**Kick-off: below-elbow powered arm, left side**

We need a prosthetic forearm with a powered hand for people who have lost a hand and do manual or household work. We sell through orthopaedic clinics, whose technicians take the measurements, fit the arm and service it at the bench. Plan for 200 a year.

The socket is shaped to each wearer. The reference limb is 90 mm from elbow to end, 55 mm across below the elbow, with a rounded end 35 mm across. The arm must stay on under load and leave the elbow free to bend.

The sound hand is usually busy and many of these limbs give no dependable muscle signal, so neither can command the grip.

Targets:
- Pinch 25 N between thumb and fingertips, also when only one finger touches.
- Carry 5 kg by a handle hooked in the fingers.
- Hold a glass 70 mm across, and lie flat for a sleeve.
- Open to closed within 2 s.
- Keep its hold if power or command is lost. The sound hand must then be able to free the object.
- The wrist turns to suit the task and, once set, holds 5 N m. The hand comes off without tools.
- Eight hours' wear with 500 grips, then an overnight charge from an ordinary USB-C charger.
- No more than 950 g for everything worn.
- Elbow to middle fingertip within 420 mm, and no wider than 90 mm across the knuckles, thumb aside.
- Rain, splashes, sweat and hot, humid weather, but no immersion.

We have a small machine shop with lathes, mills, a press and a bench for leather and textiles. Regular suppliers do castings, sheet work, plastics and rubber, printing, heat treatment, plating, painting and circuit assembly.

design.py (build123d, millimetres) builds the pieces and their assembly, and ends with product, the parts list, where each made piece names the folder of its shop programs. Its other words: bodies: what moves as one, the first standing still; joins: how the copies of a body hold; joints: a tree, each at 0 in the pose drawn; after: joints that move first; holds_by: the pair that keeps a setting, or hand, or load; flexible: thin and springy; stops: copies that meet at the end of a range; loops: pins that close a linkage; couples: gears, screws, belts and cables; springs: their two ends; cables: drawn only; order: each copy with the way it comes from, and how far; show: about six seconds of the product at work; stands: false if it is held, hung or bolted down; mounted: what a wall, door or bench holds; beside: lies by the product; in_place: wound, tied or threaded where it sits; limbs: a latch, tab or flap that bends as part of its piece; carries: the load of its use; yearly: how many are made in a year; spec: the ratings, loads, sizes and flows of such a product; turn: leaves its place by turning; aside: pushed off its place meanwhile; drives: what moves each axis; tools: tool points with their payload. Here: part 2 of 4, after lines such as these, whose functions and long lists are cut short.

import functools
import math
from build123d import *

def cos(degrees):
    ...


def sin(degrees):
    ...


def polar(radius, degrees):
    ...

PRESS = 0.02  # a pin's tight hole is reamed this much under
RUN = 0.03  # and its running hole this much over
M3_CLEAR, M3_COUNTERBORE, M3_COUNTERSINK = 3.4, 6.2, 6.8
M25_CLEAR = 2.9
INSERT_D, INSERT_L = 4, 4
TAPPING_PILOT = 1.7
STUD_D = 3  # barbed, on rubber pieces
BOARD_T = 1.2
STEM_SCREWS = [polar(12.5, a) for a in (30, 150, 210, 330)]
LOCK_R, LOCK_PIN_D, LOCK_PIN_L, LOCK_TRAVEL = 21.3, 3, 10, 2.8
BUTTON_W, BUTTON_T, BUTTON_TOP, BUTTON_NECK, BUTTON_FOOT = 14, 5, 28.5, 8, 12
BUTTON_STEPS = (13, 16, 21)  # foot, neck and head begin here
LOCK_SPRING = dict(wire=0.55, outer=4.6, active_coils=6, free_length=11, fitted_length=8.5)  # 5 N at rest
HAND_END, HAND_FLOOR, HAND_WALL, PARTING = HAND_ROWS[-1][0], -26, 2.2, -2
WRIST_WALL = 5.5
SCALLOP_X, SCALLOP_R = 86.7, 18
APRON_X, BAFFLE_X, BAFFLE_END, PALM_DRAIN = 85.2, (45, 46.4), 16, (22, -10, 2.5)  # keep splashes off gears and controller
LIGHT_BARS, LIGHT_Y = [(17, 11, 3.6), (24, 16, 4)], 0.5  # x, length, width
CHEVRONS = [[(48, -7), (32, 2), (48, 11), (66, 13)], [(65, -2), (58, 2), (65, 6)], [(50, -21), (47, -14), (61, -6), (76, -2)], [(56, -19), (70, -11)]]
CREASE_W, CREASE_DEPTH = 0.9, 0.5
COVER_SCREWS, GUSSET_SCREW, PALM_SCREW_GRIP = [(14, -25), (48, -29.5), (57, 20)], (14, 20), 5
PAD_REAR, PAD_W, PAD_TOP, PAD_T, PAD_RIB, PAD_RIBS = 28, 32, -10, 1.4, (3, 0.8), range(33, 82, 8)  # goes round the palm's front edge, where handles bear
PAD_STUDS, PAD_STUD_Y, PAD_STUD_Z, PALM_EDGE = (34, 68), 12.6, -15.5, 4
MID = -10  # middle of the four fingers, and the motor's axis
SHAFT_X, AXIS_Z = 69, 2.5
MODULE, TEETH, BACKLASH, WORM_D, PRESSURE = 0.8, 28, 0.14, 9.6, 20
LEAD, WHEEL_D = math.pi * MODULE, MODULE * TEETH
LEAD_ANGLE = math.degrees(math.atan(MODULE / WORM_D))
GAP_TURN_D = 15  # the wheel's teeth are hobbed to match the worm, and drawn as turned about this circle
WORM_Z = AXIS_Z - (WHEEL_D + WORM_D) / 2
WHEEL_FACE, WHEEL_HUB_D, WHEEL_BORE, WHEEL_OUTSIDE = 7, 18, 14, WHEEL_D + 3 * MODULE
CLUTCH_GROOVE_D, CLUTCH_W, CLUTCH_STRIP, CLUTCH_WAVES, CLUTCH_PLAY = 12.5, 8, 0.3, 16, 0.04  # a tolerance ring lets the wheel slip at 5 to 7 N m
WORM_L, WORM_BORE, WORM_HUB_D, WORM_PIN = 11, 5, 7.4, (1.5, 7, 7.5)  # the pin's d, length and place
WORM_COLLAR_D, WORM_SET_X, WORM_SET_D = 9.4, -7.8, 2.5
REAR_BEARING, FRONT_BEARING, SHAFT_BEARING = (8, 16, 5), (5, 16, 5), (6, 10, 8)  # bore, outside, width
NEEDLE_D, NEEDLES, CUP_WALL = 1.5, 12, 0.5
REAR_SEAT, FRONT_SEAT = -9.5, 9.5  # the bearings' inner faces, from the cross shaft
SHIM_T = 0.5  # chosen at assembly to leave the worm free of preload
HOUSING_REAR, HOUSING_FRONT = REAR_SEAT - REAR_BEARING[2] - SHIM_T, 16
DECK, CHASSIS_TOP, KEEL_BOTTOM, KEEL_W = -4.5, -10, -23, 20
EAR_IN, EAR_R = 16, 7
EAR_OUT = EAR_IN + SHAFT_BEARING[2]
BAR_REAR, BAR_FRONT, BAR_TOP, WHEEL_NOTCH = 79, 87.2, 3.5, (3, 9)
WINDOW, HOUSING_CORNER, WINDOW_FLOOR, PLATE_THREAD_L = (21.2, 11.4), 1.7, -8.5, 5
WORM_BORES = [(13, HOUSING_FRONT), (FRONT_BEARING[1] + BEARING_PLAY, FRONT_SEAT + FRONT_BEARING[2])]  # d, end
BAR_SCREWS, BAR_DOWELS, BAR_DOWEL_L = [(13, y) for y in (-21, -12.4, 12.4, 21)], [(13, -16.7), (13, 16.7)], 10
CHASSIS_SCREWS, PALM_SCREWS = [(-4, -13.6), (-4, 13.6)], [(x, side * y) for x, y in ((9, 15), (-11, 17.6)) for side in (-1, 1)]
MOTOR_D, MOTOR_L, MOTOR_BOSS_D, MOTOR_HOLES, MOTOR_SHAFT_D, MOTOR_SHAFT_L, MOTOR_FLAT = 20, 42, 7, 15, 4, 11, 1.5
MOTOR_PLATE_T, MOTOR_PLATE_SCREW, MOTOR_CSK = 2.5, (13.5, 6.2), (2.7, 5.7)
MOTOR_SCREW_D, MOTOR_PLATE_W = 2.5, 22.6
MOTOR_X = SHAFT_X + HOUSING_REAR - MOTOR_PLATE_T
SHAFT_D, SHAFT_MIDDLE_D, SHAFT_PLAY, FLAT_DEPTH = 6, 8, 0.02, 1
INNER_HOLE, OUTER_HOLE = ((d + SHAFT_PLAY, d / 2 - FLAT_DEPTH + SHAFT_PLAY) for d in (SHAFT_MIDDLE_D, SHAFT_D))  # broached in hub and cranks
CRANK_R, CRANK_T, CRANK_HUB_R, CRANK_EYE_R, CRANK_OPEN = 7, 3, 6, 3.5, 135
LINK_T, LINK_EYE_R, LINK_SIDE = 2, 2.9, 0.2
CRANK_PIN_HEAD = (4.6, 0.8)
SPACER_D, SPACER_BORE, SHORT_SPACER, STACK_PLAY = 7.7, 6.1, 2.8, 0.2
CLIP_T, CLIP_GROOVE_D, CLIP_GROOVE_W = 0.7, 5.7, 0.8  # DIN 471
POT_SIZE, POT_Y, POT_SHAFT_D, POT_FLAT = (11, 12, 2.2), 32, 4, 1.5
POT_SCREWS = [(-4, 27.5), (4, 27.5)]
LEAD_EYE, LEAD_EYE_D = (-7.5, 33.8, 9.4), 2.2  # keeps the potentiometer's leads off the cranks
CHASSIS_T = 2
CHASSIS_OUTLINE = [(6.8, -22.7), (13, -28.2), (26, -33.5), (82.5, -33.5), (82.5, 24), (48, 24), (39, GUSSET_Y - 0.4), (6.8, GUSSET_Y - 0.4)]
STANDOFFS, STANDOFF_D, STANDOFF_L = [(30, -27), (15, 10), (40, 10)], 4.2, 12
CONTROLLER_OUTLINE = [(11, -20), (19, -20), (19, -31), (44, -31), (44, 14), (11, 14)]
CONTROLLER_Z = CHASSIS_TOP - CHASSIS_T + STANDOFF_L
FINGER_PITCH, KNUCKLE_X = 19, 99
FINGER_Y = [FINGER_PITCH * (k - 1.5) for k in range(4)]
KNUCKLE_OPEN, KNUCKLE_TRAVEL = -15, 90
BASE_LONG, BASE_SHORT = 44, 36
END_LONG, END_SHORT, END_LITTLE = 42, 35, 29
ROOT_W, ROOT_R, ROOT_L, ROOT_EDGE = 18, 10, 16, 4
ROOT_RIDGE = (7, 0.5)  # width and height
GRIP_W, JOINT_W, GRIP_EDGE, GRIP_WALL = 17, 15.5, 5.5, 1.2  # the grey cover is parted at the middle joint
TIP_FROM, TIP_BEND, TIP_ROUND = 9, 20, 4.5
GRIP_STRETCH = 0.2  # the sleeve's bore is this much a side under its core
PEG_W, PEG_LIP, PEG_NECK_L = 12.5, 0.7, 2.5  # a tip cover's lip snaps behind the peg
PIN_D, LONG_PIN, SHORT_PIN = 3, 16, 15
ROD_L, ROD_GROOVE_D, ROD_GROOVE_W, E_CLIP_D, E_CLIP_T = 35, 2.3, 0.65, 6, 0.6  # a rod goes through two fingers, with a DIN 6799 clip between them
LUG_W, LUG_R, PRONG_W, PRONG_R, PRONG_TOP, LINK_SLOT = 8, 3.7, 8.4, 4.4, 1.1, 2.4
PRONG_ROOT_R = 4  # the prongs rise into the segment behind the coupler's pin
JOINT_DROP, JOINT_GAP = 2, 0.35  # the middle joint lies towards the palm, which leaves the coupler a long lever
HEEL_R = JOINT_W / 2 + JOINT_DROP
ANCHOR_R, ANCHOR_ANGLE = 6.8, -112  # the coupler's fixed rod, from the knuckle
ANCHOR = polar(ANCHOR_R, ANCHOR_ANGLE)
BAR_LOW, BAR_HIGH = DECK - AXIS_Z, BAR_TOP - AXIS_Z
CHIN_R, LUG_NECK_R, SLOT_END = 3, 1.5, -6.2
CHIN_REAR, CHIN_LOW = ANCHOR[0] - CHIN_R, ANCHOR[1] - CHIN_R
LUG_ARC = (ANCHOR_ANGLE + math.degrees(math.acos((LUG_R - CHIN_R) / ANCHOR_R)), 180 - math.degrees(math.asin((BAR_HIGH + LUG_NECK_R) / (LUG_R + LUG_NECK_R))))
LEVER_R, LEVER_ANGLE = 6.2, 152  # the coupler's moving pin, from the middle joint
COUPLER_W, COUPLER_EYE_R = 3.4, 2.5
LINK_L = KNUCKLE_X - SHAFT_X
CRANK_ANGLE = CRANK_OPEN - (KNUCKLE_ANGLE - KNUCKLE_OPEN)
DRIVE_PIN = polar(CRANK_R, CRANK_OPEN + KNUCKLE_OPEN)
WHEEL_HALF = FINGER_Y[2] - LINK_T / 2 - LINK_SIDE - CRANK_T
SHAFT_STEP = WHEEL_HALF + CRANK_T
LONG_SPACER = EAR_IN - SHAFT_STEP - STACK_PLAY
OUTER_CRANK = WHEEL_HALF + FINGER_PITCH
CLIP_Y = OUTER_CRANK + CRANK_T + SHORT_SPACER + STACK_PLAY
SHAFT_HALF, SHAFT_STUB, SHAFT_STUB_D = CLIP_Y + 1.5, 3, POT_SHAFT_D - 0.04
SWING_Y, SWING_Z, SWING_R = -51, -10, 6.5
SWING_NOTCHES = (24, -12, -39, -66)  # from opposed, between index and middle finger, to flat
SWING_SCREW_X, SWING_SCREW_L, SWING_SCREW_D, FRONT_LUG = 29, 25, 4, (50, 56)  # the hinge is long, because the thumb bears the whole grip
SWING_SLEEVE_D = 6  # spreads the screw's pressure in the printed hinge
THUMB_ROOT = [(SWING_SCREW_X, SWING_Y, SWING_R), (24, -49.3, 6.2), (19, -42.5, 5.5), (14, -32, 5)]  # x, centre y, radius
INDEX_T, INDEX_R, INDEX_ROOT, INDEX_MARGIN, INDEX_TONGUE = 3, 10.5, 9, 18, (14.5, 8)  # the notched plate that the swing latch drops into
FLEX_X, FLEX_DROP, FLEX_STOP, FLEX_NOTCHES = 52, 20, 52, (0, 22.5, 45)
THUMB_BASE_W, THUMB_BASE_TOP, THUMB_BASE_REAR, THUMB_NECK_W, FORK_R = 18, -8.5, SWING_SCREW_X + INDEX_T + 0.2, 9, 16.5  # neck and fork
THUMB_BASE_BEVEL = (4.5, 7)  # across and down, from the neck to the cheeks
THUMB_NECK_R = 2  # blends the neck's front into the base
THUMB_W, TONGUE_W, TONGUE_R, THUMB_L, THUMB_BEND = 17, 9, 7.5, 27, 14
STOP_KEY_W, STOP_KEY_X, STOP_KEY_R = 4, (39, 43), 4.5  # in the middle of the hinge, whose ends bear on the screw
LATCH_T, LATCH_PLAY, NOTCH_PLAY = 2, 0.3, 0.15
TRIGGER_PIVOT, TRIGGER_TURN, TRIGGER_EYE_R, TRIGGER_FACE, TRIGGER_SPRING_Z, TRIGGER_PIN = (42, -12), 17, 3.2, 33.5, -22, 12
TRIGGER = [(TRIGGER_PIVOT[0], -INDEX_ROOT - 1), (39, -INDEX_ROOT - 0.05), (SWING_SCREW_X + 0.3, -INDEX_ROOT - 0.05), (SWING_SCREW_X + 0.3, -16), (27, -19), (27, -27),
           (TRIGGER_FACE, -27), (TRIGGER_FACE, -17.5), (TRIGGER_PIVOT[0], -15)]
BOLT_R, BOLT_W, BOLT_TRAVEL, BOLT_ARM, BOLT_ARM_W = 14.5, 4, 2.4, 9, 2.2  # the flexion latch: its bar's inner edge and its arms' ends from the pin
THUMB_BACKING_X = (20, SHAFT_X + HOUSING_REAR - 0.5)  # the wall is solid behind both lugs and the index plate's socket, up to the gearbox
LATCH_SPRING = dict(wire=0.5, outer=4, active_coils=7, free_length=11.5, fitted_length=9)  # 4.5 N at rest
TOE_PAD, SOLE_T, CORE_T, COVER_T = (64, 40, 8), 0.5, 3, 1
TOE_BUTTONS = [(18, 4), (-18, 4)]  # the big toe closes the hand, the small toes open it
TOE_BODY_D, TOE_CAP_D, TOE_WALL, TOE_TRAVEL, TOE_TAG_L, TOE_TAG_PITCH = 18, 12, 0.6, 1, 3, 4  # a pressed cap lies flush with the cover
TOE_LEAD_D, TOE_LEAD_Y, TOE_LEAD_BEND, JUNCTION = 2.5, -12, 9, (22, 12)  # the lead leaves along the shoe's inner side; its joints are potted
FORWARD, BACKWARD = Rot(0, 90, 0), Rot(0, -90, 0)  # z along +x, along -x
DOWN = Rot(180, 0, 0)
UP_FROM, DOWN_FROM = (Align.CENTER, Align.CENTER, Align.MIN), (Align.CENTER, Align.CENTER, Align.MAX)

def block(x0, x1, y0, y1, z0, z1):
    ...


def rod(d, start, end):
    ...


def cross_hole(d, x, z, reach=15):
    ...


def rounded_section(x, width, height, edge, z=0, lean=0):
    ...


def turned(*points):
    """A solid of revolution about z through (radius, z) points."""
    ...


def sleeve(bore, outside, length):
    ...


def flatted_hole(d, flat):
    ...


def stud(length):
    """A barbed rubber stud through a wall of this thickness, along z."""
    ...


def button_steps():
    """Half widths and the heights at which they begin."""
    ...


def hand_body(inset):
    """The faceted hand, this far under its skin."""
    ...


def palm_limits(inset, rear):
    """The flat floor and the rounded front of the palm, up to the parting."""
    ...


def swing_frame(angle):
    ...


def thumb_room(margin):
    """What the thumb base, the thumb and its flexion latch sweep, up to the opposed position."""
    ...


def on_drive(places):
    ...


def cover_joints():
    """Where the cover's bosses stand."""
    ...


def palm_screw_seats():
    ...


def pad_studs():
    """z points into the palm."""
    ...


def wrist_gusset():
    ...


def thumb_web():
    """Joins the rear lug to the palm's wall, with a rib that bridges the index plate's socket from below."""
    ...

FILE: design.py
def make_palm_shell():
    under = CHASSIS_TOP - CHASSIS_T
    reach, wide = INDEX_TONGUE
    with BuildPart() as palm:
        add(hand_body(0) & palm_limits(0, -1))
        add(palm_limits(0, -1) & block(PAD_REAR, HAND_END, MID - PAD_W / 2, MID + PAD_W / 2, HAND_FLOOR, HAND_FLOOR + 3))  # seat of the pad
        add(hand_body(HAND_WALL) & palm_limits(HAND_WALL, WRIST_WALL), mode=Mode.SUBTRACT)
        add(block(BAR_REAR, HAND_END + 1, MID - 38, MID + 38, DECK - 0.3, 0) & block(HAND_END - HAND_WALL - 0.1, HAND_END + 1, -70, 50, -30, 0), mode=Mode.SUBTRACT)
        # wrist wall, with the guide of the lock button
        add(hand_body(HAND_WALL + 0.4) & (block(-1, WRIST_WALL, -40, 40, PARTING - 1, 30) + block(0.5, BUTTON_T + 1.6, -10, 10, 3.2, 30)))
        add(wrist_gusset())
        for half, low, high in button_steps():
            add(block(-1, BUTTON_T + 0.5, -half - 0.2, half + 0.2, low - LOCK_TRAVEL, high), mode=Mode.SUBTRACT)
        spring = LOCK_SPRING["outer"] / 2 + 0.3
        add(block(-1, BUTTON_T, -spring, spring, BUTTON_STEPS[0] - LOCK_SPRING["fitted_length"], BUTTON_STEPS[0]), mode=Mode.SUBTRACT)
        add(rod(6, (-1, 0, 0), (WRIST_WALL + 1, 0, 0)), mode=Mode.SUBTRACT)
        add([rod(INSERT_D, (-1, y, z), (WRIST_WALL + 0.5, y, z)) for y, z in STEM_SCREWS], mode=Mode.SUBTRACT)
        # bosses under the chassis, and tongues that line the cover up
        add([rod(8.8, (x, y, HAND_FLOOR + 1), (x, y, under)) & hand_body(1) for x, y in COVER_SCREWS + on_drive(PALM_SCREWS)])
        for y0, y1 in ((-50, -43.2), (26, 33)):
            add(block(79, 85, y0, y1, PARTING - 4, PARTING) & hand_body(1))
            add(block(79, 85, y0, y1, PARTING - 1, PARTING + 3) & hand_body(HAND_WALL + 0.25))
        # thumb root
        add([room & hand_body(1) & block(0, HAND_END, -70, 0, HAND_FLOOR + 1, PARTING - 1) for room in thumb_room(2.3)])
        add(Solid.make_loft([Wire.make_circle(r, Plane((x, y, SWING_Z), (0, 0, -1), (1, 0, 0))) for x, y, r in THUMB_ROOT]) - hand_body(1.2))
        add(thumb_web())
        add(block(THUMB_BASE_REAR, FRONT_LUG[1], SWING_Y, SWING_Y + SWING_R + 3, SWING_Z - 6, SWING_Z + 6))
        add(rod(2 * SWING_R, (FRONT_LUG[0], SWING_Y, SWING_Z), (FRONT_LUG[1], SWING_Y, SWING_Z)))
        add(swing_frame(0) * block(SWING_SCREW_X - 3, THUMB_BASE_REAR + 3, 0, reach + 2.3, -wide / 2 - 2.5, wide / 2 + 2.5))  # socket of the index plate
        add(block(*THUMB_BACKING_X, SWING_Y, SWING_Y + reach + 2.3, HAND_FLOOR, PARTING - 0.5) & hand_body(1))
        add(block(COVER_SCREWS[1][0] - 3, THUMB_BACKING_X[1], SWING_Y, COVER_SCREWS[1][1], HAND_FLOOR + 1, under) & hand_body(1))  # ties the backing to the nearest boss
        add(block(SWING_SCREW_X, FRONT_LUG[0], -70, SWING_Y + 3.5, -30, PARTING - 1.3) & block(0, HAND_END, -70, 0, SWING_Z - 7, SWING_Z + 7), mode=Mode.SUBTRACT)
        add(rod(2 * SWING_R + 0.6, (SWING_SCREW_X, SWING_Y, SWING_Z), (FRONT_LUG[0], SWING_Y, SWING_Z)), mode=Mode.SUBTRACT)
        add(thumb_room(0.5), mode=Mode.SUBTRACT)
        add(swing_frame(0) * block(*STOP_KEY_X, STOP_KEY_R, SWING_R + 1, -STOP_KEY_W / 2, STOP_KEY_W / 2))
        add(swing_frame(0) * block(SWING_SCREW_X, THUMB_BASE_REAR, 0, reach + 0.3, -wide / 2 - 0.1, wide / 2 + 0.1), mode=Mode.SUBTRACT)
        add(swing_frame(0) * block(SWING_SCREW_X, THUMB_BASE_REAR, -20, SWING_R + 1.5, -20, wide / 2 + 3), mode=Mode.SUBTRACT)
        add(swing_frame(0) * rod(INSERT_D, (SWING_SCREW_X - 6.6, 0, 0), (SWING_SCREW_X, 0, 0)), mode=Mode.SUBTRACT)
        add(swing_frame(0) * rod(SWING_SCREW_D + RUN, (FRONT_LUG[0] - 1, 0, 0), (FRONT_LUG[1], 0, 0)), mode=Mode.SUBTRACT)
        add(swing_frame(0) * rod(7.4, (SWING_SCREW_X + SWING_SCREW_L, 0, 0), (FRONT_LUG[1] + 1, 0, 0)), mode=Mode.SUBTRACT)
        # screw holes, the pad's stud holes and a drain
        add([rod(M3_CLEAR, (x, y, z), (x, y, z + PALM_SCREW_GRIP)) for x, y, z in palm_screw_seats()], mode=Mode.SUBTRACT)
        add([rod(M3_COUNTERBORE, (x, y, HAND_FLOOR - 1), (x, y, z)) for x, y, z in palm_screw_seats()], mode=Mode.SUBTRACT)
        add([at * rod(STUD_D, (0, 0, -1), (0, 0, HAND_WALL + 0.5)) for at in pad_studs()], mode=Mode.SUBTRACT)
        add(Pos(*PALM_DRAIN[:2], HAND_FLOOR) * rod(PALM_DRAIN[2], (0, 0, -1), (0, 0, HAND_WALL + 1)), mode=Mode.SUBTRACT)
    return palm.part


def light_bars(margin):
    with BuildSketch() as bars:
        for x, length, width in LIGHT_BARS:
            with Locations((x, LIGHT_Y)):
                SlotOverall(length + 2 * margin, width + 2 * margin, rotation=90)
    return bars.sketch


def make_back_cover():
    with BuildPart() as cover:
        add(hand_body(0) & block(0.05, HAND_END - 0.1, -70, 50, PARTING + 0.1, 40))
        add(hand_body(HAND_WALL), mode=Mode.SUBTRACT)
        slots = [block(SHAFT_X - LINK_EYE_R, 100, MID + y - LINK_SLOT / 2 - 0.2, MID + y + LINK_SLOT / 2 + 0.2, 0, AXIS_Z + CRANK_R + LINK_EYE_R + 0.4) for y in FINGER_Y]
        bar = block(0, 100, MID - FINGER_Y[-1] - ROOT_W / 2, MID + FINGER_Y[-1] + ROOT_W / 2, -10, BAR_TOP + 0.3)
        add((hand_body(1) & block(APRON_X, HAND_END - 0.1, -70, 50, PARTING + 0.1, 40)) - bar)
        add(slots, mode=Mode.SUBTRACT)  # ways of the push links, through the apron and under the roof
        baffle = hand_body(1) & (block(*BAFFLE_X, -70, BAFFLE_END, PARTING + 0.1, 40) + block(*BAFFLE_X, COVER_SCREWS[1][1], BAFFLE_END, CHASSIS_TOP + 0.3, 0))
        add(baffle - rod(MOTOR_D + 1, (0, MID, WORM_Z), (MOTOR_X, MID, WORM_Z)))
        add([rod(7, (x, y, z), (x, y, 30)) & hand_body(1) for x, y, z in cover_joints()])
        add([rod(INSERT_D, (x, y, z), (x, y, z + INSERT_L + 2)) for x, y, z in cover_joints()], mode=Mode.SUBTRACT)
        add(block(-1, BUTTON_T + 0.6, -BUTTON_W / 2 - 0.3, BUTTON_W / 2 + 0.3, 15, 30), mode=Mode.SUBTRACT)
        extrude(Pos(0, 0, 15) * light_bars(0.1), 15, mode=Mode.SUBTRACT)
        with BuildSketch(Plane.XY.offset(BAR_TOP)):
            with Locations(*[(SCALLOP_X + SCALLOP_R, MID + y) for y in FINGER_Y]):
                Circle(SCALLOP_R)
        extrude(amount=20, mode=Mode.SUBTRACT)
        with BuildSketch(Plane.XY.offset(18), mode=Mode.PRIVATE) as creases:
            for line in CHEVRONS:
                for a, b in zip(line, line[1:]):
                    SlotCenterPoint(((a[0] + b[0]) / 2, (a[1] + b[1]) / 2), b, CREASE_W)
        add(extrude(creases.sketch, 12, mode=Mode.PRIVATE) - hand_body(CREASE_DEPTH), mode=Mode.SUBTRACT)
    return cover.part


def make_light_guide():
    (first, *_), (last, length, _) = LIGHT_BARS
    with BuildPart() as guide:
        extrude(Pos(0, 0, 20) * light_bars(0), 10)
        add(hand_body(0), mode=Mode.INTERSECT)
        add(block(first - 3.5, last + 3.5, LIGHT_Y - length / 2 - 1.5, LIGHT_Y + length / 2 + 1.5, 19.8, 30) & hand_body(HAND_WALL + 0.1))
        add([rod(3, (x, LIGHT_Y, CONTROLLER_Z + BOARD_T + 3), (x, LIGHT_Y, 20)) for x in (first, last)])  # pipes down to the lamps
    return guide.part


def make_palm_pad():
    front, (rib, high) = HAND_END - 0.1, PAD_RIB
    with BuildPart() as pad:
        with BuildSketch(Plane.XZ.offset(-MID)) as side:
            Polygon((PAD_REAR, HAND_FLOOR), (PAD_REAR, HAND_FLOOR - PAD_T), (front + PAD_T, HAND_FLOOR - PAD_T), (front + PAD_T, PAD_TOP), (front, PAD_TOP), (front, HAND_FLOOR), align=None)
            for x, z, radius in ((front, HAND_FLOOR, PALM_EDGE), (front + PAD_T, HAND_FLOOR - PAD_T, PALM_EDGE + PAD_T)):
                fillet(side.vertices().sort_by_distance((x, z))[0], radius)
        extrude(amount=PAD_W / 2, both=True)
        fillet(pad.edges().filter_by(Axis.Z).group_by(Axis.X)[0], 4)
        with BuildSketch(Plane.XY.offset(HAND_FLOOR - PAD_T)):
            with Locations(*[(x, MID) for x in PAD_RIBS]):
                SlotOverall(PAD_W - 6, rib, rotation=90)
        extrude(amount=-high)
        add([at * stud(HAND_WALL) for at in pad_studs()])
    return pad.part


def make_chassis_plate():
    with BuildPart() as plate:
        with BuildSketch() as flat:
            Polygon(*CHASSIS_OUTLINE, align=None)
            with Locations((MOTOR_X - MOTOR_L - 0.5, MID)):
                Rectangle(MOTOR_L + MOTOR_PLATE_T + 1, MOTOR_D + 1, align=(Align.MIN, Align.CENTER), mode=Mode.SUBTRACT)
                Rectangle(HAND_END, KEEL_W + 0.4, align=(Align.MIN, Align.CENTER), mode=Mode.SUBTRACT)
            with Locations((MOTOR_X + MOTOR_PLATE_T / 2, MID)):
                Rectangle(MOTOR_PLATE_T + 1, MOTOR_PLATE_W + 1, mode=Mode.SUBTRACT)
            fillet([v for v in flat.vertices() if not 50 < v.X < 60], 1.5)
            with Locations(*COVER_SCREWS, *on_drive(CHASSIS_SCREWS + PALM_SCREWS)):
                Circle(M3_CLEAR / 2, mode=Mode.SUBTRACT)
            with Locations(*STANDOFFS):
                Circle(STANDOFF_D / 2, mode=Mode.SUBTRACT)
            with Locations(*on_drive(POT_SCREWS)):
                Circle(1.2, mode=Mode.SUBTRACT)
        extrude(amount=CHASSIS_T)
    return plate.part


def make_controller():
    with BuildPart() as board:
        with BuildSketch() as outline:
            Polygon(*CONTROLLER_OUTLINE, align=None)
            fillet(outline.vertices(), 1)
            with Locations(*STANDOFFS):
                Circle(1.35, mode=Mode.SUBTRACT)
        extrude(amount=BOARD_T)
    return board.part


# ---------------------------------------------------------------- drive


def wheel_window():
    with BuildSketch() as window:
        RectangleRounded(*WINDOW, HOUSING_CORNER)
    return window.sketch


def make_gearbox_housing():
    with BuildPart() as housing:
        add(block(HOUSING_REAR, HOUSING_FRONT, -EAR_OUT, EAR_OUT, CHASSIS_TOP, DECK))
        add(block(HOUSING_REAR, HOUSING_FRONT, -KEEL_W / 2, KEEL_W / 2, KEEL_BOTTOM, CHASSIS_TOP))
        for side in (-1, 1):
            add(block(-EAR_R, EAR_R, *sorted((side * EAR_IN, side * EAR_OUT)), DECK, AXIS_Z + EAR_R))
        extrude(Pos(0, 0, DECK) * wheel_window(), WINDOW_FLOOR - DECK, mode=Mode.SUBTRACT)
        for d, end in WORM_BORES:
            add(rod(d, (HOUSING_REAR, 0, WORM_Z), (end, 0, WORM_Z)), mode=Mode.SUBTRACT)
        add(cross_hole(SHAFT_BEARING[1] - PRESS, 0, AXIS_Z, EAR_OUT), mode=Mode.SUBTRACT)
        add([rod(3, (x, y, CHASSIS_TOP), (x, y, DECK)) for x, y in BAR_SCREWS + CHASSIS_SCREWS + PALM_SCREWS], mode=Mode.SUBTRACT)
        add([rod(PIN_D - PRESS, (x, y, CHASSIS_TOP), (x, y, DECK)) for x, y in BAR_DOWELS], mode=Mode.SUBTRACT)
        add(rod(WORM_SET_D, (WORM_SET_X, 0, KEEL_BOTTOM), (WORM_SET_X, 0, WORM_Z)), mode=Mode.SUBTRACT)  # the key's way to the set screw, for changing the motor
        y, z = MOTOR_PLATE_SCREW
        for side in (-1, 1):
            add(Pos(HOUSING_REAR, side * y, WORM_Z + z) * FORWARD * turned((0, 0), (1.25, 0), (1.25, PLATE_THREAD_L), (1.025, PLATE_THREAD_L), (1.025, PLATE_THREAD_L + 1.5), (0, PLATE_THREAD_L + 2.1)), mode=Mode.SUBTRACT)
    return housing.part


def make_motor_plate():
    y, z = MOTOR_PLATE_SCREW
    with BuildPart() as plate:
        with BuildSketch():
            SlotOverall(MOTOR_PLATE_W, MOTOR_D)
            with Locations((0, CHASSIS_TOP - WORM_Z + 0.1)):
                RectangleRounded(2 * y + 7, 6.5, 2, align=(Align.CENTER, Align.MIN))
            Circle(MOTOR_BOSS_D / 2 + 0.1, mode=Mode.SUBTRACT)
            with Locations((-y, z), (y, z)):
                Circle(M25_CLEAR / 2, mode=Mode.SUBTRACT)
        extrude(amount=MOTOR_PLATE_T)
        with Locations(Plane.XY.offset(MOTOR_PLATE_T)):
            with GridLocations(MOTOR_HOLES, 0, 2, 1):
                CounterSinkHole(MOTOR_CSK[0] / 2, MOTOR_CSK[1] / 2, MOTOR_PLATE_T, 90)
    return plate.part


def make_gear_motor():
    with BuildPart() as motor:
        Cylinder(MOTOR_D / 2, MOTOR_L, align=DOWN_FROM)
        for side in (-1, 1):  # flats of the motor can
            add(Pos(0, side * 10.2, 0) * block(-10, 10, -2.5, 2.5, -MOTOR_L, -17), mode=Mode.SUBTRACT)
        Cylinder(MOTOR_BOSS_D / 2, 1, align=UP_FROM)
        add(rod(MOTOR_SHAFT_D + 0.04, (0, 0, -6), (0, 0, 1)), mode=Mode.SUBTRACT)
        with GridLocations(MOTOR_HOLES, 0, 2, 1):
            Cylinder(MOTOR_SCREW_D / 2, 4.5, align=DOWN_FROM, mode=Mode.SUBTRACT)
        with Locations((-3, 8.5, 1.5 - MOTOR_L), (3, 8.5, 1.5 - MOTOR_L)):
            Box(0.4, 2.5, 2)  # solder tags
    return motor.part


def make_motor_shaft():
    with BuildPart() as shaft:
        add(rod(MOTOR_SHAFT_D - 0.02, (0, 0, -6), (0, 0, MOTOR_SHAFT_L)))
        add(block(MOTOR_FLAT, 3, -3, 3, 3, MOTOR_SHAFT_L), mode=Mode.SUBTRACT)
    return shaft.part


WORM_START, WORM_END = REAR_SEAT - REAR_BEARING[2], FRONT_SEAT + FRONT_BEARING[2] + 0.5
WORM_BORE_END = MOTOR_X + MOTOR_SHAFT_L + 0.5 - SHAFT_X
WORM_TIP, WORM_ROOT = WORM_D / 2 + MODULE, WORM_D / 2 - 1.25 * MODULE
WORM_GROOVE = WHEEL_D / 2 * math.radians((CRANK_ANGLE - 270 + 180 / TEETH) % (360 / TEETH) - 180 / TEETH)  # under the wheel's lowest tooth


def make_worm_shaft():
    rear, front, collar, half = REAR_BEARING[0] / 2, WORM_BORE / 2, WORM_COLLAR_D / 2, WORM_L / 2
    with BuildPart() as shaft:
        add(turned((MOTOR_SHAFT_D / 2, WORM_START), (rear - 0.3, WORM_START), (rear, WORM_START + 0.3), (rear, REAR_SEAT), (collar, REAR_SEAT), (collar, -half), (front, -half),
                   (front, WORM_END - 0.3), (front - 0.3, WORM_END), (0, WORM_END), (0, WORM_BORE_END + 1.2), (MOTOR_SHAFT_D / 2, WORM_BORE_END)))
        add(rod(WORM_SET_D, (0, 0, WORM_SET_X), (collar, 0, WORM_SET_X)), mode=Mode.SUBTRACT)
        add(cross_hole(WORM_PIN[0] - PRESS, 0, WORM_PIN[2]), mode=Mode.SUBTRACT)
    return shaft.part


def make_worm():
    bore, hub, half = WORM_BORE / 2 + 0.005, WORM_HUB_D / 2, WORM_L / 2
    flank = sin(PRESSURE) / cos(PRESSURE)
    section = [(r, side * (LEAD / 4 + (r - WORM_D / 2) * flank)) for r, side in ((WORM_ROOT, -1), (WORM_TIP + 0.3, -1), (WORM_TIP + 0.3, 1), (WORM_ROOT, 1))]
    groove = Solid.sweep(Face(Wire.make_polygon([(r, 0, z) for r, z in section])), Wire([Edge.make_helix(LEAD, LEAD, WORM_D / 2)]), is_frenet=True)
    with BuildPart() as worm:
        add(turned((bore, -half), (WORM_TIP, -half), (WORM_TIP, half), (hub, half), (hub, FRONT_SEAT), (bore, FRONT_SEAT)))
        for turn in range(-3, 3):
            add(Pos(0, 0, WORM_GROOVE + turn * LEAD) * groove, mode=Mode.SUBTRACT)
        add(cross_hole(WORM_PIN[0], 0, WORM_PIN[2]), mode=Mode.SUBTRACT)
    return worm.part


def tooth_gap():
    """The gap between two teeth, on the x axis, curved round the worm and leaning with its thread."""
    pitch, base = WHEEL_D / 2, WHEEL_D / 2 * cos(PRESSURE)
    root, tip = pitch - 1.25 * MODULE, pitch + MODULE + 0.3

    def involute(r):
        angle = math.acos(base / r)
        return math.degrees(math.tan(angle) - angle)

    flank = [(r, math.degrees((LEAD / 2 + BACKLASH) / WHEEL_D) - involute(pitch) + involute(r)) for r in (base + (tip - base) * f for f in (0, 0.15, 0.4, 0.7, 1))]
    with BuildSketch() as gap:
        with BuildLine():
            left, right = (Spline([polar(r, side * half) for r, half in flank]) for side in (1, -1))
            Polyline(left @ 0, (root, (left @ 0).Y - 0.05), (root, 0.05 - (left @ 0).Y), right @ 0)
            Line(left @ 1, right @ 1)
        make_face()
    throat = Axis(((WHEEL_D + GAP_TURN_D) / 2, 0, 0), (0, 1, 0))
    return Rot(-LEAD_ANGLE, 0, 0) * Solid.revolve(gap.face().rotate(throat, -60), 120, throat)


def make_worm_wheel():
    half = WHEEL_HALF - 0.1
    with BuildPart() as wheel:
        with BuildSketch(Plane.XZ):
            with Locations((WHEEL_BORE / 2, 0)):
                Rectangle((WHEEL_HUB_D - WHEEL_BORE) / 2, 2 * half, align=(Align.MIN, Align.CENTER))
                Rectangle((WHEEL_OUTSIDE - WHEEL_BORE) / 2, WHEEL_FACE, align=(Align.MIN, Align.CENTER))
            with Locations(((WHEEL_D + WORM_D) / 2, 0)):
                Circle(WORM_D / 2 - MODULE, mode=Mode.SUBTRACT)  # the throat
        revolve(axis=Axis.Z)
        chamfer([e for e in wheel.edges().filter_by(GeomType.CIRCLE) if abs(e.radius - WHEEL_BORE / 2) < 0.01], 0.4)
        gap = tooth_gap()
        add([Rot(0, 0, 360 * (k + 0.5) / TEETH) * gap for k in range(TEETH)], mode=Mode.SUBTRACT)
    return wheel.part

def make_clutch_hub():
    with BuildPart() as hub:
        Cylinder((WHEEL_BORE - CLUTCH_PLAY) / 2, 2 * WHEEL_HALF)
        add(Pos(0, 0, -CLUTCH_W / 2 - 0.1) * sleeve(CLUTCH_GROOVE_D, WHEEL_BORE + 1, CLUTCH_W + 0.2), mode=Mode.SUBTRACT)
        extrude(flatted_hole(*INNER_HOLE), WHEEL_HALF, both=True, mode=Mode.SUBTRACT)
    return hub.part


def make_tolerance_ring():
    inner = CLUTCH_GROOVE_D / 2 - PRESS  # it is squeezed between hub and wheel
    wave = WHEEL_BORE / 2 + PRESS - inner - CLUTCH_STRIP
    with BuildPart() as ring:
        Cylinder(inner + CLUTCH_STRIP, CLUTCH_W)
        with PolarLocations(inner + CLUTCH_STRIP + wave - 0.8, CLUTCH_WAVES, 180 / CLUTCH_WAVES):
            Cylinder(0.8, CLUTCH_W - 2)  # the waves, drawn solid
        Cylinder(inner, CLUTCH_W, mode=Mode.SUBTRACT)
        Box(WHEEL_BORE, 0.6, CLUTCH_W, align=(Align.MIN, Align.CENTER, Align.CENTER), mode=Mode.SUBTRACT)
    return ring.part


def make_cross_shaft():
    r, middle, stub, groove = SHAFT_D / 2, SHAFT_MIDDLE_D / 2, SHAFT_STUB_D / 2, CLIP_GROOVE_D / 2
    half = [(middle, SHAFT_STEP - 0.3), (middle - 0.3, SHAFT_STEP), (r, SHAFT_STEP), (r, CLIP_Y), (groove, CLIP_Y), (groove, CLIP_Y + CLIP_GROOVE_W), (r, CLIP_Y + CLIP_GROOVE_W),
            (r, SHAFT_HALF - 0.3), (r - 0.3, SHAFT_HALF)]
    with BuildPart() as shaft:
        add(turned(*half, (0, SHAFT_HALF), (0, -SHAFT_HALF - SHAFT_STUB), (stub, -SHAFT_HALF - SHAFT_STUB), (stub, -SHAFT_HALF), *[(x, -z) for x, z in half[::-1]]))
        add(block(middle - FLAT_DEPTH, middle, -middle, middle, -SHAFT_STEP, SHAFT_STEP), mode=Mode.SUBTRACT)  # the journals stay round
        add([block(r - FLAT_DEPTH, r, -r, r, *sorted((side * OUTER_CRANK, side * SHAFT_HALF))) for side in (-1, 1)], mode=Mode.SUBTRACT)
        add(block(POT_FLAT, r, -r, r, -SHAFT_HALF - SHAFT_STUB, -SHAFT_HALF), mode=Mode.SUBTRACT)
    return shaft.part


def crank(seat):
    with BuildPart() as arm:
        with BuildSketch():
            lean = math.degrees(math.acos((CRANK_HUB_R - CRANK_EYE_R) / CRANK_R))
            hub, eye = polar(CRANK_HUB_R, lean), polar(CRANK_EYE_R, lean)
            Circle(CRANK_HUB_R)
            Polygon((hub[0], -hub[1]), (CRANK_R + eye[0], -eye[1]), (CRANK_R + eye[0], eye[1]), hub, align=None)
            with Locations((CRANK_R, 0)):
                Circle(CRANK_EYE_R)
                Circle((PIN_D - PRESS) / 2, mode=Mode.SUBTRACT)
            add(flatted_hole(*seat), mode=Mode.SUBTRACT)
        extrude(amount=CRANK_T)
    return arm.part


def make_crank():
    return crank(OUTER_HOLE)


def make_inner_crank():
    return crank(INNER_HOLE)


CRANK_PIN_L = CRANK_T + LINK_SIDE + LINK_T + 0.1


def make_crank_pin():
    r, (head, high) = PIN_D / 2, CRANK_PIN_HEAD
    with BuildPart() as pin:
        add(turned((0, 0), (r - 0.3, 0), (r, 0.3), (r, CRANK_PIN_L), (head / 2, CRANK_PIN_L), (head / 2, CRANK_PIN_L + high), (0, CRANK_PIN_L + high)))
    return pin.part


def make_push_link():
    with BuildPart() as link:
        with BuildSketch():
            with Locations((0, LINK_EYE_R)):
                Rectangle(LINK_L, LINK_EYE_R + 0.5, align=(Align.MIN, Align.MAX))  # clears the cross shaft when the hand is open
            with Locations((0, 0), (LINK_L, 0)):
                Circle(LINK_EYE_R)
                Circle((PIN_D + RUN) / 2, mode=Mode.SUBTRACT)
        extrude(amount=LINK_T)
    return link.part


def make_long_spacer():
    return sleeve(SPACER_BORE, SPACER_D, LONG_SPACER)


def make_short_spacer():
    return sleeve(SPACER_BORE, SPACER_D, SHORT_SPACER)


def make_bearing_shim():
    return sleeve(REAR_BEARING[1] - 3, REAR_BEARING[1] - 0.2, SHIM_T)


def inner_ring(bore, outside, width):
    return sleeve(bore, bore + 0.32 * (outside - bore), width)


def outer_ring(bore, outside, width):
    with BuildPart() as ring:
        add(sleeve(bore + 0.32 * (outside - bore) + 0.1, outside, width))
        for z in (0, width - 0.3):  # the shields lie below the faces
            add(rod(outside - 2, (0, 0, z), (0, 0, z + 0.3)), mode=Mode.SUBTRACT)
    return ring.part


def make_needle_cup():
    bore, outside, width = SHAFT_BEARING
    with BuildPart() as cup:
        Cylinder(outside / 2, width)
        fillet(cup.edges().filter_by(GeomType.CIRCLE), 0.8 * CUP_WALL)
        Cylinder(outside / 2 - CUP_WALL, width - 2 * CUP_WALL, mode=Mode.SUBTRACT)
        Cylinder(bore / 2 + 0.2 * NEEDLE_D, width, mode=Mode.SUBTRACT)  # the lips keep the cage in
    return cup.part


def make_needles():
    bore, _, width = SHAFT_BEARING
    middle, room = (bore + NEEDLE_D) / 2, width - 2 * CUP_WALL
    with BuildPart() as needles:
        Cylinder(middle + 0.25 * NEEDLE_D, room - 0.2)  # the cage
        Cylinder(middle - 0.2 * NEEDLE_D, room, mode=Mode.SUBTRACT)
        with PolarLocations(middle, NEEDLES):
            Cylinder(NEEDLE_D / 2 - 0.01, room - 0.4 * NEEDLE_D - 0.6)
    return needles.part


def make_circlip():
    inner = CLIP_GROOVE_D / 2
    with BuildPart() as clip:
        with BuildSketch():
            with Locations((0.25, 0)):
                Circle(inner + 1.05)
            with Locations((-inner - 0.6, 0)):
                RectangleRounded(3.6, 6.2, 1)
            Circle(inner, mode=Mode.SUBTRACT)
            Rectangle(8, 1.5, align=(Align.MAX, Align.CENTER), mode=Mode.SUBTRACT)
            with Locations((-inner - 1.2, 1.9), (-inner - 1.2, -1.9)):
                Circle(0.6, mode=Mode.SUBTRACT)
        extrude(amount=CLIP_T)
    return clip.part


def make_potentiometer():
    with BuildPart() as case:
        Box(*POT_SIZE, align=UP_FROM)
        Cylinder(3.05, POT_SIZE[2], align=UP_FROM, mode=Mode.SUBTRACT)
        with Locations((0, POT_SIZE[1] / 2 + 0.75, POT_SIZE[2] / 2)):
            with GridLocations(2.5, 0, 3, 1):
                Box(0.8, 1.5, 0.3)  # pins
    return case.part


def make_potentiometer_rotor():
    with BuildPart() as rotor:
        Cylinder(3, POT_SIZE[2], align=UP_FROM)
        extrude(flatted_hole(POT_SHAFT_D, POT_FLAT + 0.01), POT_SIZE[2], mode=Mode.SUBTRACT)
    return rotor.part


def make_potentiometer_mount():
    wide, high, thick = POT_SIZE
    back = POT_Y + thick
    with BuildPart() as mount:
        add(block(-7.3, 7.3, EAR_OUT + 0.3, back + 1.5, CHASSIS_TOP, CHASSIS_TOP + 5.5))
        add(block(-7.3, 7.3, POT_Y, back + 1.5, CHASSIS_TOP, AXIS_Z + high / 2))
        x, y, z = LEAD_EYE
        add(block(x - 1.5, -wide / 2 - 0.1, POT_Y - 0.2, back + 1.6, AXIS_Z + 2, z + 2))
        add(rod(LEAD_EYE_D, (x - 2, y, z), (0, y, z)), mode=Mode.SUBTRACT)
        add(block(-wide / 2 - 0.1, wide / 2 + 0.1, POT_Y, back, AXIS_Z - high / 2, AXIS_Z + high), mode=Mode.SUBTRACT)
        add(cross_hole(7, 0, AXIS_Z, back + 2), mode=Mode.SUBTRACT)
        add([rod(TAPPING_PILOT, (x, y, CHASSIS_TOP), (x, y, CHASSIS_TOP + 5.5)) for x, y in POT_SCREWS], mode=Mode.SUBTRACT)
    return mount.part


# ---------------------------------------------------------------- fingers


def knuckle_outline():
    rear, front = BAR_REAR - KNUCKLE_X, BAR_FRONT - KNUCKLE_X
    with BuildSketch() as outline:
        with Locations((rear, 0)):
            Rectangle(front - rear, 2 * FINGER_Y[-1] + LUG_W, align=(Align.MIN, Align.CENTER))
        with Locations(*[(rear, y) for y in FINGER_Y]):
            Rectangle(LUG_R - rear, LUG_W, align=(Align.MIN, Align.CENTER))
        fillet([v for v in outline.vertices() if abs(v.X - front) < 0.01 and abs(v.Y) < FINGER_Y[-1]], HOUSING_CORNER)
        with Locations((rear, 0)):  # clears the wheel
            RectangleRounded(2 * WHEEL_NOTCH[0], WHEEL_NOTCH[1], HOUSING_CORNER, mode=Mode.SUBTRACT)
    return outline.sketch


def make_knuckle_bar():
    rear, (start, end) = BAR_REAR - KNUCKLE_X, LUG_ARC
    half = FINGER_Y[-1] + LUG_W / 2
    with BuildPart() as bar:
        with BuildSketch(Plane.XZ):
            with BuildLine():
                chin = CenterArc(ANCHOR, CHIN_R, -90, 90 + start)
                eye = CenterArc((0, 0), LUG_R, start, end - start)
                neck = CenterArc(polar(LUG_R + LUG_NECK_R, end), LUG_NECK_R, end - 180, 90 - end)
                Line(chin @ 1, eye @ 0)
                Polyline(neck @ 1, (rear, BAR_HIGH), (rear, BAR_LOW), (CHIN_REAR, BAR_LOW), (CHIN_REAR, CHIN_LOW), chin @ 0)
            make_face()
        extrude(amount=half, both=True)
        extrude(knuckle_outline(), 10, both=True, mode=Mode.INTERSECT)
        with BuildSketch():  # slots for the couplers
            with Locations(*[(0, y) for y in FINGER_Y]):
                SlotOverall(-2 * SLOT_END, LINK_SLOT)
        extrude(amount=10, both=True, mode=Mode.SUBTRACT)
        add([cross_hole(PIN_D + RUN, x, z, half) for x, z in ((0, 0), ANCHOR)], mode=Mode.SUBTRACT)
        add([rod(PIN_D + RUN, (x - LINK_L, y, BAR_LOW), (x - LINK_L, y, BAR_HIGH)) for x, y in BAR_DOWELS], mode=Mode.SUBTRACT)
        add([rod(M3_CLEAR, (x - LINK_L, y, BAR_LOW), (x - LINK_L, y, BAR_HIGH)) for x, y in BAR_SCREWS], mode=Mode.SUBTRACT)
    return bar.part


def grip_body(length, inset):
    """The grey part of a base segment, this far under its skin."""
    return Solid.make_loft([rounded_section(x, w - 2 * inset, w - 2 * inset, GRIP_EDGE - inset) for x, w in ((ROOT_L, GRIP_W), (length - 5, JOINT_W))])


def make_finger_rod():
    with BuildPart() as pin:
        Cylinder(PIN_D / 2, ROD_L)
        chamfer(pin.edges().filter_by(GeomType.CIRCLE), 0.3)
        add(Pos(0, 0, -ROD_GROOVE_W / 2) * sleeve(ROD_GROOVE_D, PIN_D + 1, ROD_GROOVE_W), mode=Mode.SUBTRACT)
    return pin.part


def make_rod_clip():
    with BuildPart() as clip:
        with BuildSketch():
            Circle(E_CLIP_D / 2)
            Circle(ROD_GROOVE_D / 2, mode=Mode.SUBTRACT)
            Polygon((0, -0.95), (1.2, -0.95), (3.2, -1.1), (3.2, 1.1), (1.2, 0.95), (0, 0.95), align=None, mode=Mode.SUBTRACT)
        extrude(amount=E_CLIP_T)
    return clip.part


def middle_joint_room(length):
    """What the finger end sweeps."""
    return cross_hole(2 * (HEEL_R + JOINT_GAP), length, -JOINT_DROP)


def finger_base(length):
    closed, (ridge, high) = KNUCKLE_OPEN + KNUCKLE_TRAVEL, ROOT_RIDGE
    with BuildPart() as base:
        with BuildSketch(Plane.XZ):
            lean = math.degrees(math.atan((ROOT_R - ROOT_W / 2) / ROOT_L))
            x, z = polar(ROOT_R, 90 - lean)
            end = z - (ROOT_L - x) * sin(lean) / cos(lean)
            with BuildLine():
                ThreePointArc((x, z), (-ROOT_R, 0), (x, -z))
                Polyline((x, -z), (ROOT_L, -end), (ROOT_L, end), (x, z))
            make_face()
        extrude(amount=ROOT_W / 2, both=True)
        fillet([e for f in base.faces().filter_by(Axis.Y) for e in f.edges() if e.center().X < ROOT_L - 1], ROOT_EDGE)
        add(Solid.make_loft([Wire.make_polygon([(at, -ridge / 2, top - 0.1), (at, 0, top + rise), (at, ridge / 2, top - 0.1)]) for at, top, rise in ((x + 0.5, z - 0.05, 0.1), (ROOT_L, end, high))]))
        add((grip_body(length, GRIP_WALL) & block(0, length - JOINT_W / 2, -10, 10, -10, 10)) - middle_joint_room(length))
        with BuildSketch(Plane.XZ):  # prongs that carry the middle joint
            with Locations((length, -JOINT_DROP)):
                toe, top = polar(LEVER_R, LEVER_ANGLE)[0], PRONG_TOP + PRONG_ROOT_R
                Polygon((-12, 0.6 - PRONG_R), (-8, -PRONG_R), (0, -PRONG_R), (0, PRONG_TOP), (toe, PRONG_TOP), (toe - PRONG_ROOT_R, top), (-12, top), align=None)
                with Locations((toe, top)):
                    Circle(PRONG_ROOT_R, mode=Mode.SUBTRACT)
                Circle(PRONG_R)
        extrude(amount=PRONG_W / 2, both=True)
        with BuildSketch(Plane.XZ):  # room for the knuckle lug
            Circle(LUG_R + JOINT_GAP)
            front = LUG_ARC[0] + closed
            chin = Vector(polar(ANCHOR_R, ANCHOR_ANGLE + closed))
            with Locations(chin):
                Circle(CHIN_R + JOINT_GAP)
            Polygon((0, 4), (-4.5, 3.4), (-14, 5.7), (-14, -14), (chin.X + CHIN_R + JOINT_GAP, -14), (chin.X + CHIN_R + JOINT_GAP, chin.Y),
                    tuple(chin + Vector(polar(CHIN_R + JOINT_GAP, front)))[:2], polar(LUG_R + JOINT_GAP, front), align=None)
        extrude(amount=LUG_W / 2 + 0.2, both=True, mode=Mode.SUBTRACT)
        with BuildSketch(Plane.XZ):  # room for the push link and the coupler
            with Locations(DRIVE_PIN):
                Circle(LINK_EYE_R + 0.3)
            Polygon((-2.6, 9.2), (-16, 13), (-16, 0), (0, 0), (-0.4, 5.3), align=None)
            Polygon((0, -9.6), (length - 12, -2.8), (length - 10, -8), (length + 6, -8), (length + 6, 5), (length - 13, 5), (0, -1), align=None)
        extrude(amount=LINK_SLOT / 2, both=True, mode=Mode.SUBTRACT)
        with BuildSketch(Plane.XZ):  # way of the coupler's rod
            SlotArc(Edge.make_three_point_arc(*[polar(ANCHOR_R, ANCHOR_ANGLE + a) for a in (KNUCKLE_OPEN, 0, closed)]), PIN_D + 0.5)
        extrude(amount=ROOT_W, both=True, mode=Mode.SUBTRACT)
        add([cross_hole(PIN_D + RUN, x, z) for x, z in ((0, 0), DRIVE_PIN, (length, -JOINT_DROP))], mode=Mode.SUBTRACT)
    return base.part


def grip_cover(length):
    with BuildPart() as cover:
        add(grip_body(length, 0))
        add(grip_body(length, GRIP_WALL + GRIP_STRETCH), mode=Mode.SUBTRACT)
        add(middle_joint_room(length), mode=Mode.SUBTRACT)
    return cover.part


def tip_core(length):
    """The tapered peg inside a tip cover, on its neck."""
    edge, narrow = GRIP_EDGE - GRIP_WALL, PEG_W - 2 * PEG_LIP
    neck = Solid.extrude(Face(rounded_section(TIP_FROM, narrow, narrow, edge - PEG_LIP)), (PEG_NECK_L, 0, 0))
    return neck + Solid.make_loft([rounded_section(TIP_FROM + PEG_NECK_L, PEG_W, PEG_W, edge), rounded_section(length - 8, 8.5, 6, 2.5, -2.5)])


def tip_body(length):
    """Tapered, bent towards the palm and rounded off."""
    run = length - TIP_FROM
    drop = run * sin(TIP_BEND) / 2
    with BuildPart() as body:
        add(Solid.make_loft([rounded_section(TIP_FROM, JOINT_W, JOINT_W, GRIP_EDGE), rounded_section(TIP_FROM + run / 2, 14.5, 13.5, GRIP_EDGE, -drop / 4, TIP_BEND / 2),
                             rounded_section(length, 13, 11.5, GRIP_EDGE, -drop, TIP_BEND)]))
        fillet(body.faces().filter_by(GeomType.PLANE).sort_by(Axis.X)[-1].edges(), TIP_ROUND)
    return body.part


def tip_cover(length):
    with BuildPart() as cover:
        add(tip_body(length))
        add(tip_core(length), mode=Mode.SUBTRACT)
    return cover.part


def finger_end(length):
    """Its origin is the middle joint."""
    lever, belly = polar(LEVER_R, LEVER_ANGLE), JOINT_W - HEEL_R
    with BuildPart() as end:
        with BuildSketch(Plane.XZ):
            with BuildLine():
                heel = CenterArc((0, 0), HEEL_R, 90, 90)
                chin = CenterArc((belly - HEEL_R, 0), belly, 180, 90)
                Polyline(chin @ 1, (TIP_FROM, -belly), (TIP_FROM, HEEL_R), heel @ 0)
            make_face()
        extrude(amount=JOINT_W / 2, both=True)
        fillet([e for f in end.faces().filter_by(Axis.Y) for e in f.edges() if e.center().X < TIP_FROM - 1], ROOT_EDGE)
        add(Pos(0, 0, JOINT_DROP) * tip_core(length))
        with BuildSketch(Plane.XZ):  # room for the prongs and the coupler
            Circle(PRONG_R + 0.3)
            with Locations(lever):
                Circle(COUPLER_EYE_R + 0.25)
            Polygon((0, 0), (lever[0], 4.9), (-12, 4.9), (-12, -10), (7.3, -10), (4.6, 0.9), align=None)
        extrude(amount=PRONG_W / 2 + 0.2, both=True, mode=Mode.SUBTRACT)
        add([cross_hole(PIN_D - PRESS, x, z) for x, z in ((0, 0), lever)], mode=Mode.SUBTRACT)
    return end.part


def anchor_from_base(knuckle):
    """The coupler's fixed pin, seen from a base segment at this angle."""
    return Vector(*ANCHOR).rotate(Axis.Z, knuckle)


def coupler_length(length):
    """Between centres, to 0.1, for a finger that is straight when the hand is open."""
    return round((Vector(length, -JOINT_DROP) + Vector(*polar(LEVER_R, LEVER_ANGLE)) - anchor_from_base(KNUCKLE_OPEN)).length, 1)


def middle_angle(length, knuckle):
    span = Vector(length, -JOINT_DROP) - anchor_from_base(knuckle)
    lever = math.acos((coupler_length(length) ** 2 - span.length**2 - LEVER_R**2) / (2 * span.length * LEVER_R)) + math.atan2(span.Y, span.X)
    return LEVER_ANGLE - math.degrees(lever)


def coupler(length):
    span = coupler_length(length)
    with BuildPart() as link:
        with BuildSketch():
            Rectangle(span, COUPLER_W, align=(Align.MIN, Align.CENTER))
            with Locations((0, 0), (span, 0)):
                Circle(COUPLER_EYE_R)
                Circle((PIN_D + RUN) / 2, mode=Mode.SUBTRACT)
        extrude(amount=LINK_T)
    return link.part


def make_long_finger_base():
    return finger_base(BASE_LONG)


def make_short_finger_base():
    return finger_base(BASE_SHORT)


def make_long_grip_cover():
    return grip_cover(BASE_LONG)


def make_short_grip_cover():
    return grip_cover(BASE_SHORT)


def make_long_coupler():
    return coupler(BASE_LONG)


def make_short_coupler():
    return coupler(BASE_SHORT)


def make_long_finger_end():
    return finger_end(END_LONG)


def make_short_finger_end():
    return finger_end(END_SHORT)


def make_little_finger_end():
    return finger_end(END_LITTLE)


def make_long_tip_cover():
    return tip_cover(END_LONG)


def make_short_tip_cover():
    return tip_cover(END_SHORT)


def make_little_tip_cover():
    return tip_cover(END_LITTLE)


# ---------------------------------------------------------------- thumb

FLEX = Pos(FLEX_X, 0, -FLEX_DROP)
TRIGGER_AT = Pos(TRIGGER_PIVOT[0], 0, TRIGGER_PIVOT[1])
THUMB_TIP = Pos(THUMB_L, 0, 0) * Rot(0, -THUMB_BEND, 0) * DOWN * Pos(-TIP_FROM, 0, 0)  # takes a finger's tip cover, pad towards the fingers


def make_index_plate():
    """x points into the palm, y to the back of the hand."""
    first, last, (reach, wide) = SWING_NOTCHES[-1] - 90 - INDEX_MARGIN, SWING_NOTCHES[0] - 90 + INDEX_MARGIN, INDEX_TONGUE
    with BuildPart() as plate:
        with BuildSketch():
            with BuildLine():
                rim = CenterArc((0, 0), INDEX_R, first, last - first)
                Polyline(rim @ 1, (SWING_R, -wide / 2), (reach, -wide / 2), (reach, wide / 2), (0, wide / 2), polar(SWING_R, first - 50), rim @ 0)
            make_face()
            Circle(SWING_R - 0.3)
            for angle in SWING_NOTCHES:
                with Locations(Rot(0, 0, angle - 90) * Pos(INDEX_ROOT, 0)):
                    Rectangle(INDEX_R, LATCH_T + NOTCH_PLAY, align=(Align.MIN, Align.CENTER), mode=Mode.SUBTRACT)
            Circle((SWING_SCREW_D + RUN) / 2, mode=Mode.SUBTRACT)
        extrude(amount=INDEX_T)
    return plate.part


def trigger_corners(turn=0):
    """The swing latch's outline, from its pivot, when it is pressed so far."""
    return [tuple((Vector(corner) - Vector(TRIGGER_PIVOT)).rotate(Axis.Z, turn))[:2] for corner in TRIGGER]


def make_swing_latch():
    with BuildPart() as latch:
        with BuildSketch() as flat:
            Polygon(*trigger_corners(), align=None)
            fillet(flat.vertices().group_by(Axis.Y)[0], 1.5)
            Circle(TRIGGER_EYE_R)
            Circle((PIN_D + RUN) / 2, mode=Mode.SUBTRACT)
        extrude(amount=LATCH_T)
    return latch.part


def make_flexion_latch():
    """A bar through the thumb, with an arm outside each cheek of the fork to pull it by."""
    inner = THUMB_BASE_W / 2 + LATCH_PLAY
    with BuildPart() as latch:
        with BuildSketch():
            with Locations((BOLT_ARM, 0)):
                RectangleRounded(BOLT_R + BOLT_W - BOLT_ARM, 2 * (inner + BOLT_ARM_W), 1, align=(Align.MIN, Align.CENTER))
                Rectangle(BOLT_R - BOLT_ARM, 2 * inner, align=(Align.MIN, Align.CENTER), mode=Mode.SUBTRACT)
        extrude(amount=LATCH_T)
    return latch.part


def make_thumb_base():
    rear, front, half = THUMB_BASE_REAR, FRONT_LUG[0] - 0.2, THUMB_BASE_W / 2
    (across, down), spring = THUMB_BASE_BEVEL, LATCH_SPRING["outer"] + 0.4
    first, last = -FLEX_STOP - 24, FLEX_NOTCHES[-1] - FLEX_STOP + 24
    with BuildPart() as base:
        with BuildSketch(Plane.XZ):
            with BuildLine():
                rim = CenterArc((FLEX_X, -FLEX_DROP), FORK_R, first, last - first)
                Polyline(rim @ 1, (FLEX_X + 4, THUMB_BASE_TOP), (rear, THUMB_BASE_TOP), (rear, -FLEX_DROP - 5.5), rim @ 0)
            make_face()
        extrude(amount=half, both=True)
        with BuildSketch(Plane.YZ):
            Polygon((half, THUMB_BASE_TOP), (half - across, THUMB_BASE_TOP), (half, THUMB_BASE_TOP - down), align=None)
            mirror(about=Plane.YZ)
        extrude(amount=FLEX_X + FORK_R, mode=Mode.SUBTRACT)
        add(block(rear, front, -THUMB_NECK_W / 2, THUMB_NECK_W / 2, THUMB_BASE_TOP, 0))
        add(block(front, front + THUMB_NECK_R, -THUMB_NECK_W / 2, THUMB_NECK_W / 2, THUMB_BASE_TOP, THUMB_BASE_TOP + THUMB_NECK_R)
            - cross_hole(2 * THUMB_NECK_R, front + THUMB_NECK_R, THUMB_BASE_TOP + THUMB_NECK_R))
        add(rod(2 * SWING_R, (rear, 0, 0), (front, 0, 0)))
        # slot for the thumb's tongue, whose end faces are the stops, and notches for the flexion latch
        slot, notch = TONGUE_W / 2 + 0.2, (LATCH_T + LATCH_PLAY) / 2
        add(FLEX * cross_hole(2 * TONGUE_R + 0.6, 0, 0, slot), mode=Mode.SUBTRACT)
        add([FLEX * Rot(0, FLEX_STOP - a, 0) * block(0, 20, -slot, slot, -TONGUE_R, TONGUE_R) for a in (FLEX_NOTCHES[0], FLEX_NOTCHES[-1])], mode=Mode.SUBTRACT)
        add([FLEX * Rot(0, FLEX_STOP - a, 0) * block(BOLT_R, 20, -half, half, -notch, notch) for a in FLEX_NOTCHES], mode=Mode.SUBTRACT)
        # slot for the swing latch, whose floor is its stop, and the bore of its spring
        *_, foot, knee, eye = trigger_corners(TRIGGER_TURN)
        with BuildSketch(Plane.XZ):
            with Locations(TRIGGER_PIVOT):
                Circle(TRIGGER_EYE_R + LATCH_PLAY)
                top = -INDEX_ROOT - TRIGGER_PIVOT[1] + LATCH_PLAY
                Polygon((0, top), (-15, top), (-15, foot[1] - 2), (foot[0] + 1, foot[1] - 2), knee, eye, align=None)
        extrude(amount=(LATCH_T + LATCH_PLAY) / 2, both=True, mode=Mode.SUBTRACT)
        add(rod(spring, (rear, 0, TRIGGER_SPRING_Z), (TRIGGER_FACE + LATCH_SPRING["fitted_length"], 0, TRIGGER_SPRING_Z)), mode=Mode.SUBTRACT)
        add([at * cross_hole(PIN_D - PRESS, 0, 0) for at in (FLEX, TRIGGER_AT)], mode=Mode.SUBTRACT)
        add([TRIGGER_AT * rod(PIN_D + 1.5, (0, side * TRIGGER_PIN / 2, 0), (0, side * half, 0)) for side in (-1, 1)], mode=Mode.SUBTRACT)  # flat seats for the reamer
        # the palm's key runs in a notch whose ends stop the swing
        steps = [SWING_NOTCHES[0] + (SWING_NOTCHES[-1] - SWING_NOTCHES[0]) * k / 6 for k in range(7)]
        add([Rot(-a, 0, 0) * block(STOP_KEY_X[0] - 0.4, STOP_KEY_X[1] + 0.4, STOP_KEY_R - 0.4, SWING_R + 1, -STOP_KEY_W / 2, STOP_KEY_W / 2) for a in steps], mode=Mode.SUBTRACT)
        add(rod(SWING_SLEEVE_D - PRESS, (rear, 0, 0), (front, 0, 0)), mode=Mode.SUBTRACT)
    return base.part


def make_swing_sleeve():
    return sleeve(SWING_SCREW_D + RUN, SWING_SLEEVE_D, FRONT_LUG[0] - 0.2 - THUMB_BASE_REAR)


def make_thumb():
    shoulder, outer, slot = FORK_R + 0.7, BOLT_R + BOLT_W, (LATCH_T + LATCH_PLAY) / 2
    sections = [rounded_section(shoulder, THUMB_W, THUMB_W, ROOT_EDGE), rounded_section(THUMB_L, JOINT_W, JOINT_W, GRIP_EDGE, lean=-THUMB_BEND)]
    with BuildPart() as thumb:
        with BuildSketch(Plane.XZ):
            Circle(TONGUE_R)
            Rectangle(shoulder, 2 * TONGUE_R, align=(Align.MIN, Align.CENTER))
        extrude(amount=TONGUE_W / 2, both=True)
        add(Solid.make_loft(sections))
        add(THUMB_TIP * tip_core(END_LONG))
        add(block(BOLT_ARM - LATCH_PLAY, outer + BOLT_TRAVEL, -THUMB_W, THUMB_W, -slot, slot), mode=Mode.SUBTRACT)
        add(rod(LATCH_SPRING["outer"] + 0.4, (-TONGUE_R, 0, 0), (outer + LATCH_SPRING["fitted_length"], 0, 0)), mode=Mode.SUBTRACT)  # the spring goes in from the heel
        add(cross_hole(PIN_D + RUN, 0, 0), mode=Mode.SUBTRACT)
    return thumb.part


# ---------------------------------------------------------------- foot unit


def make_toe_pad_sole():
    with BuildPart() as sole:
        with BuildSketch():
            RectangleRounded(*TOE_PAD)
        extrude(amount=SOLE_T)
    return sole.part


def make_toe_pad_core():
    bend = (TOE_LEAD_BEND, TOE_LEAD_Y + TOE_LEAD_BEND)
    with BuildPart() as core:
        with BuildSketch():
            RectangleRounded(*TOE_PAD)
            with Locations(*TOE_BUTTONS):
                Circle(TOE_BODY_D / 2 + 0.2, mode=Mode.SUBTRACT)
            with Locations((0, bend[1])):
                RectangleRounded(*JUNCTION, 1, align=(Align.CENTER, Align.MIN), mode=Mode.SUBTRACT)
            SlotArc(Edge.make_circle(TOE_LEAD_BEND, Plane((*bend, 0)), 180, 270), TOE_LEAD_D + 0.2, mode=Mode.SUBTRACT)
            with Locations((TOE_LEAD_BEND, TOE_LEAD_Y)):
                Rectangle(TOE_PAD[0], TOE_LEAD_D + 0.2, align=(Align.MIN, Align.CENTER), mode=Mode.SUBTRACT)
        extrude(amount=CORE_T)
    return core.part


def make_toe_pad_cover():
    with BuildPart() as cover:
        with BuildSketch():
            RectangleRounded(*TOE_PAD)
            with Locations(*TOE_BUTTONS):
                Circle(TOE_CAP_D / 2 + 0.5, mode=Mode.SUBTRACT)
        extrude(amount=COVER_T)
    return cover.part
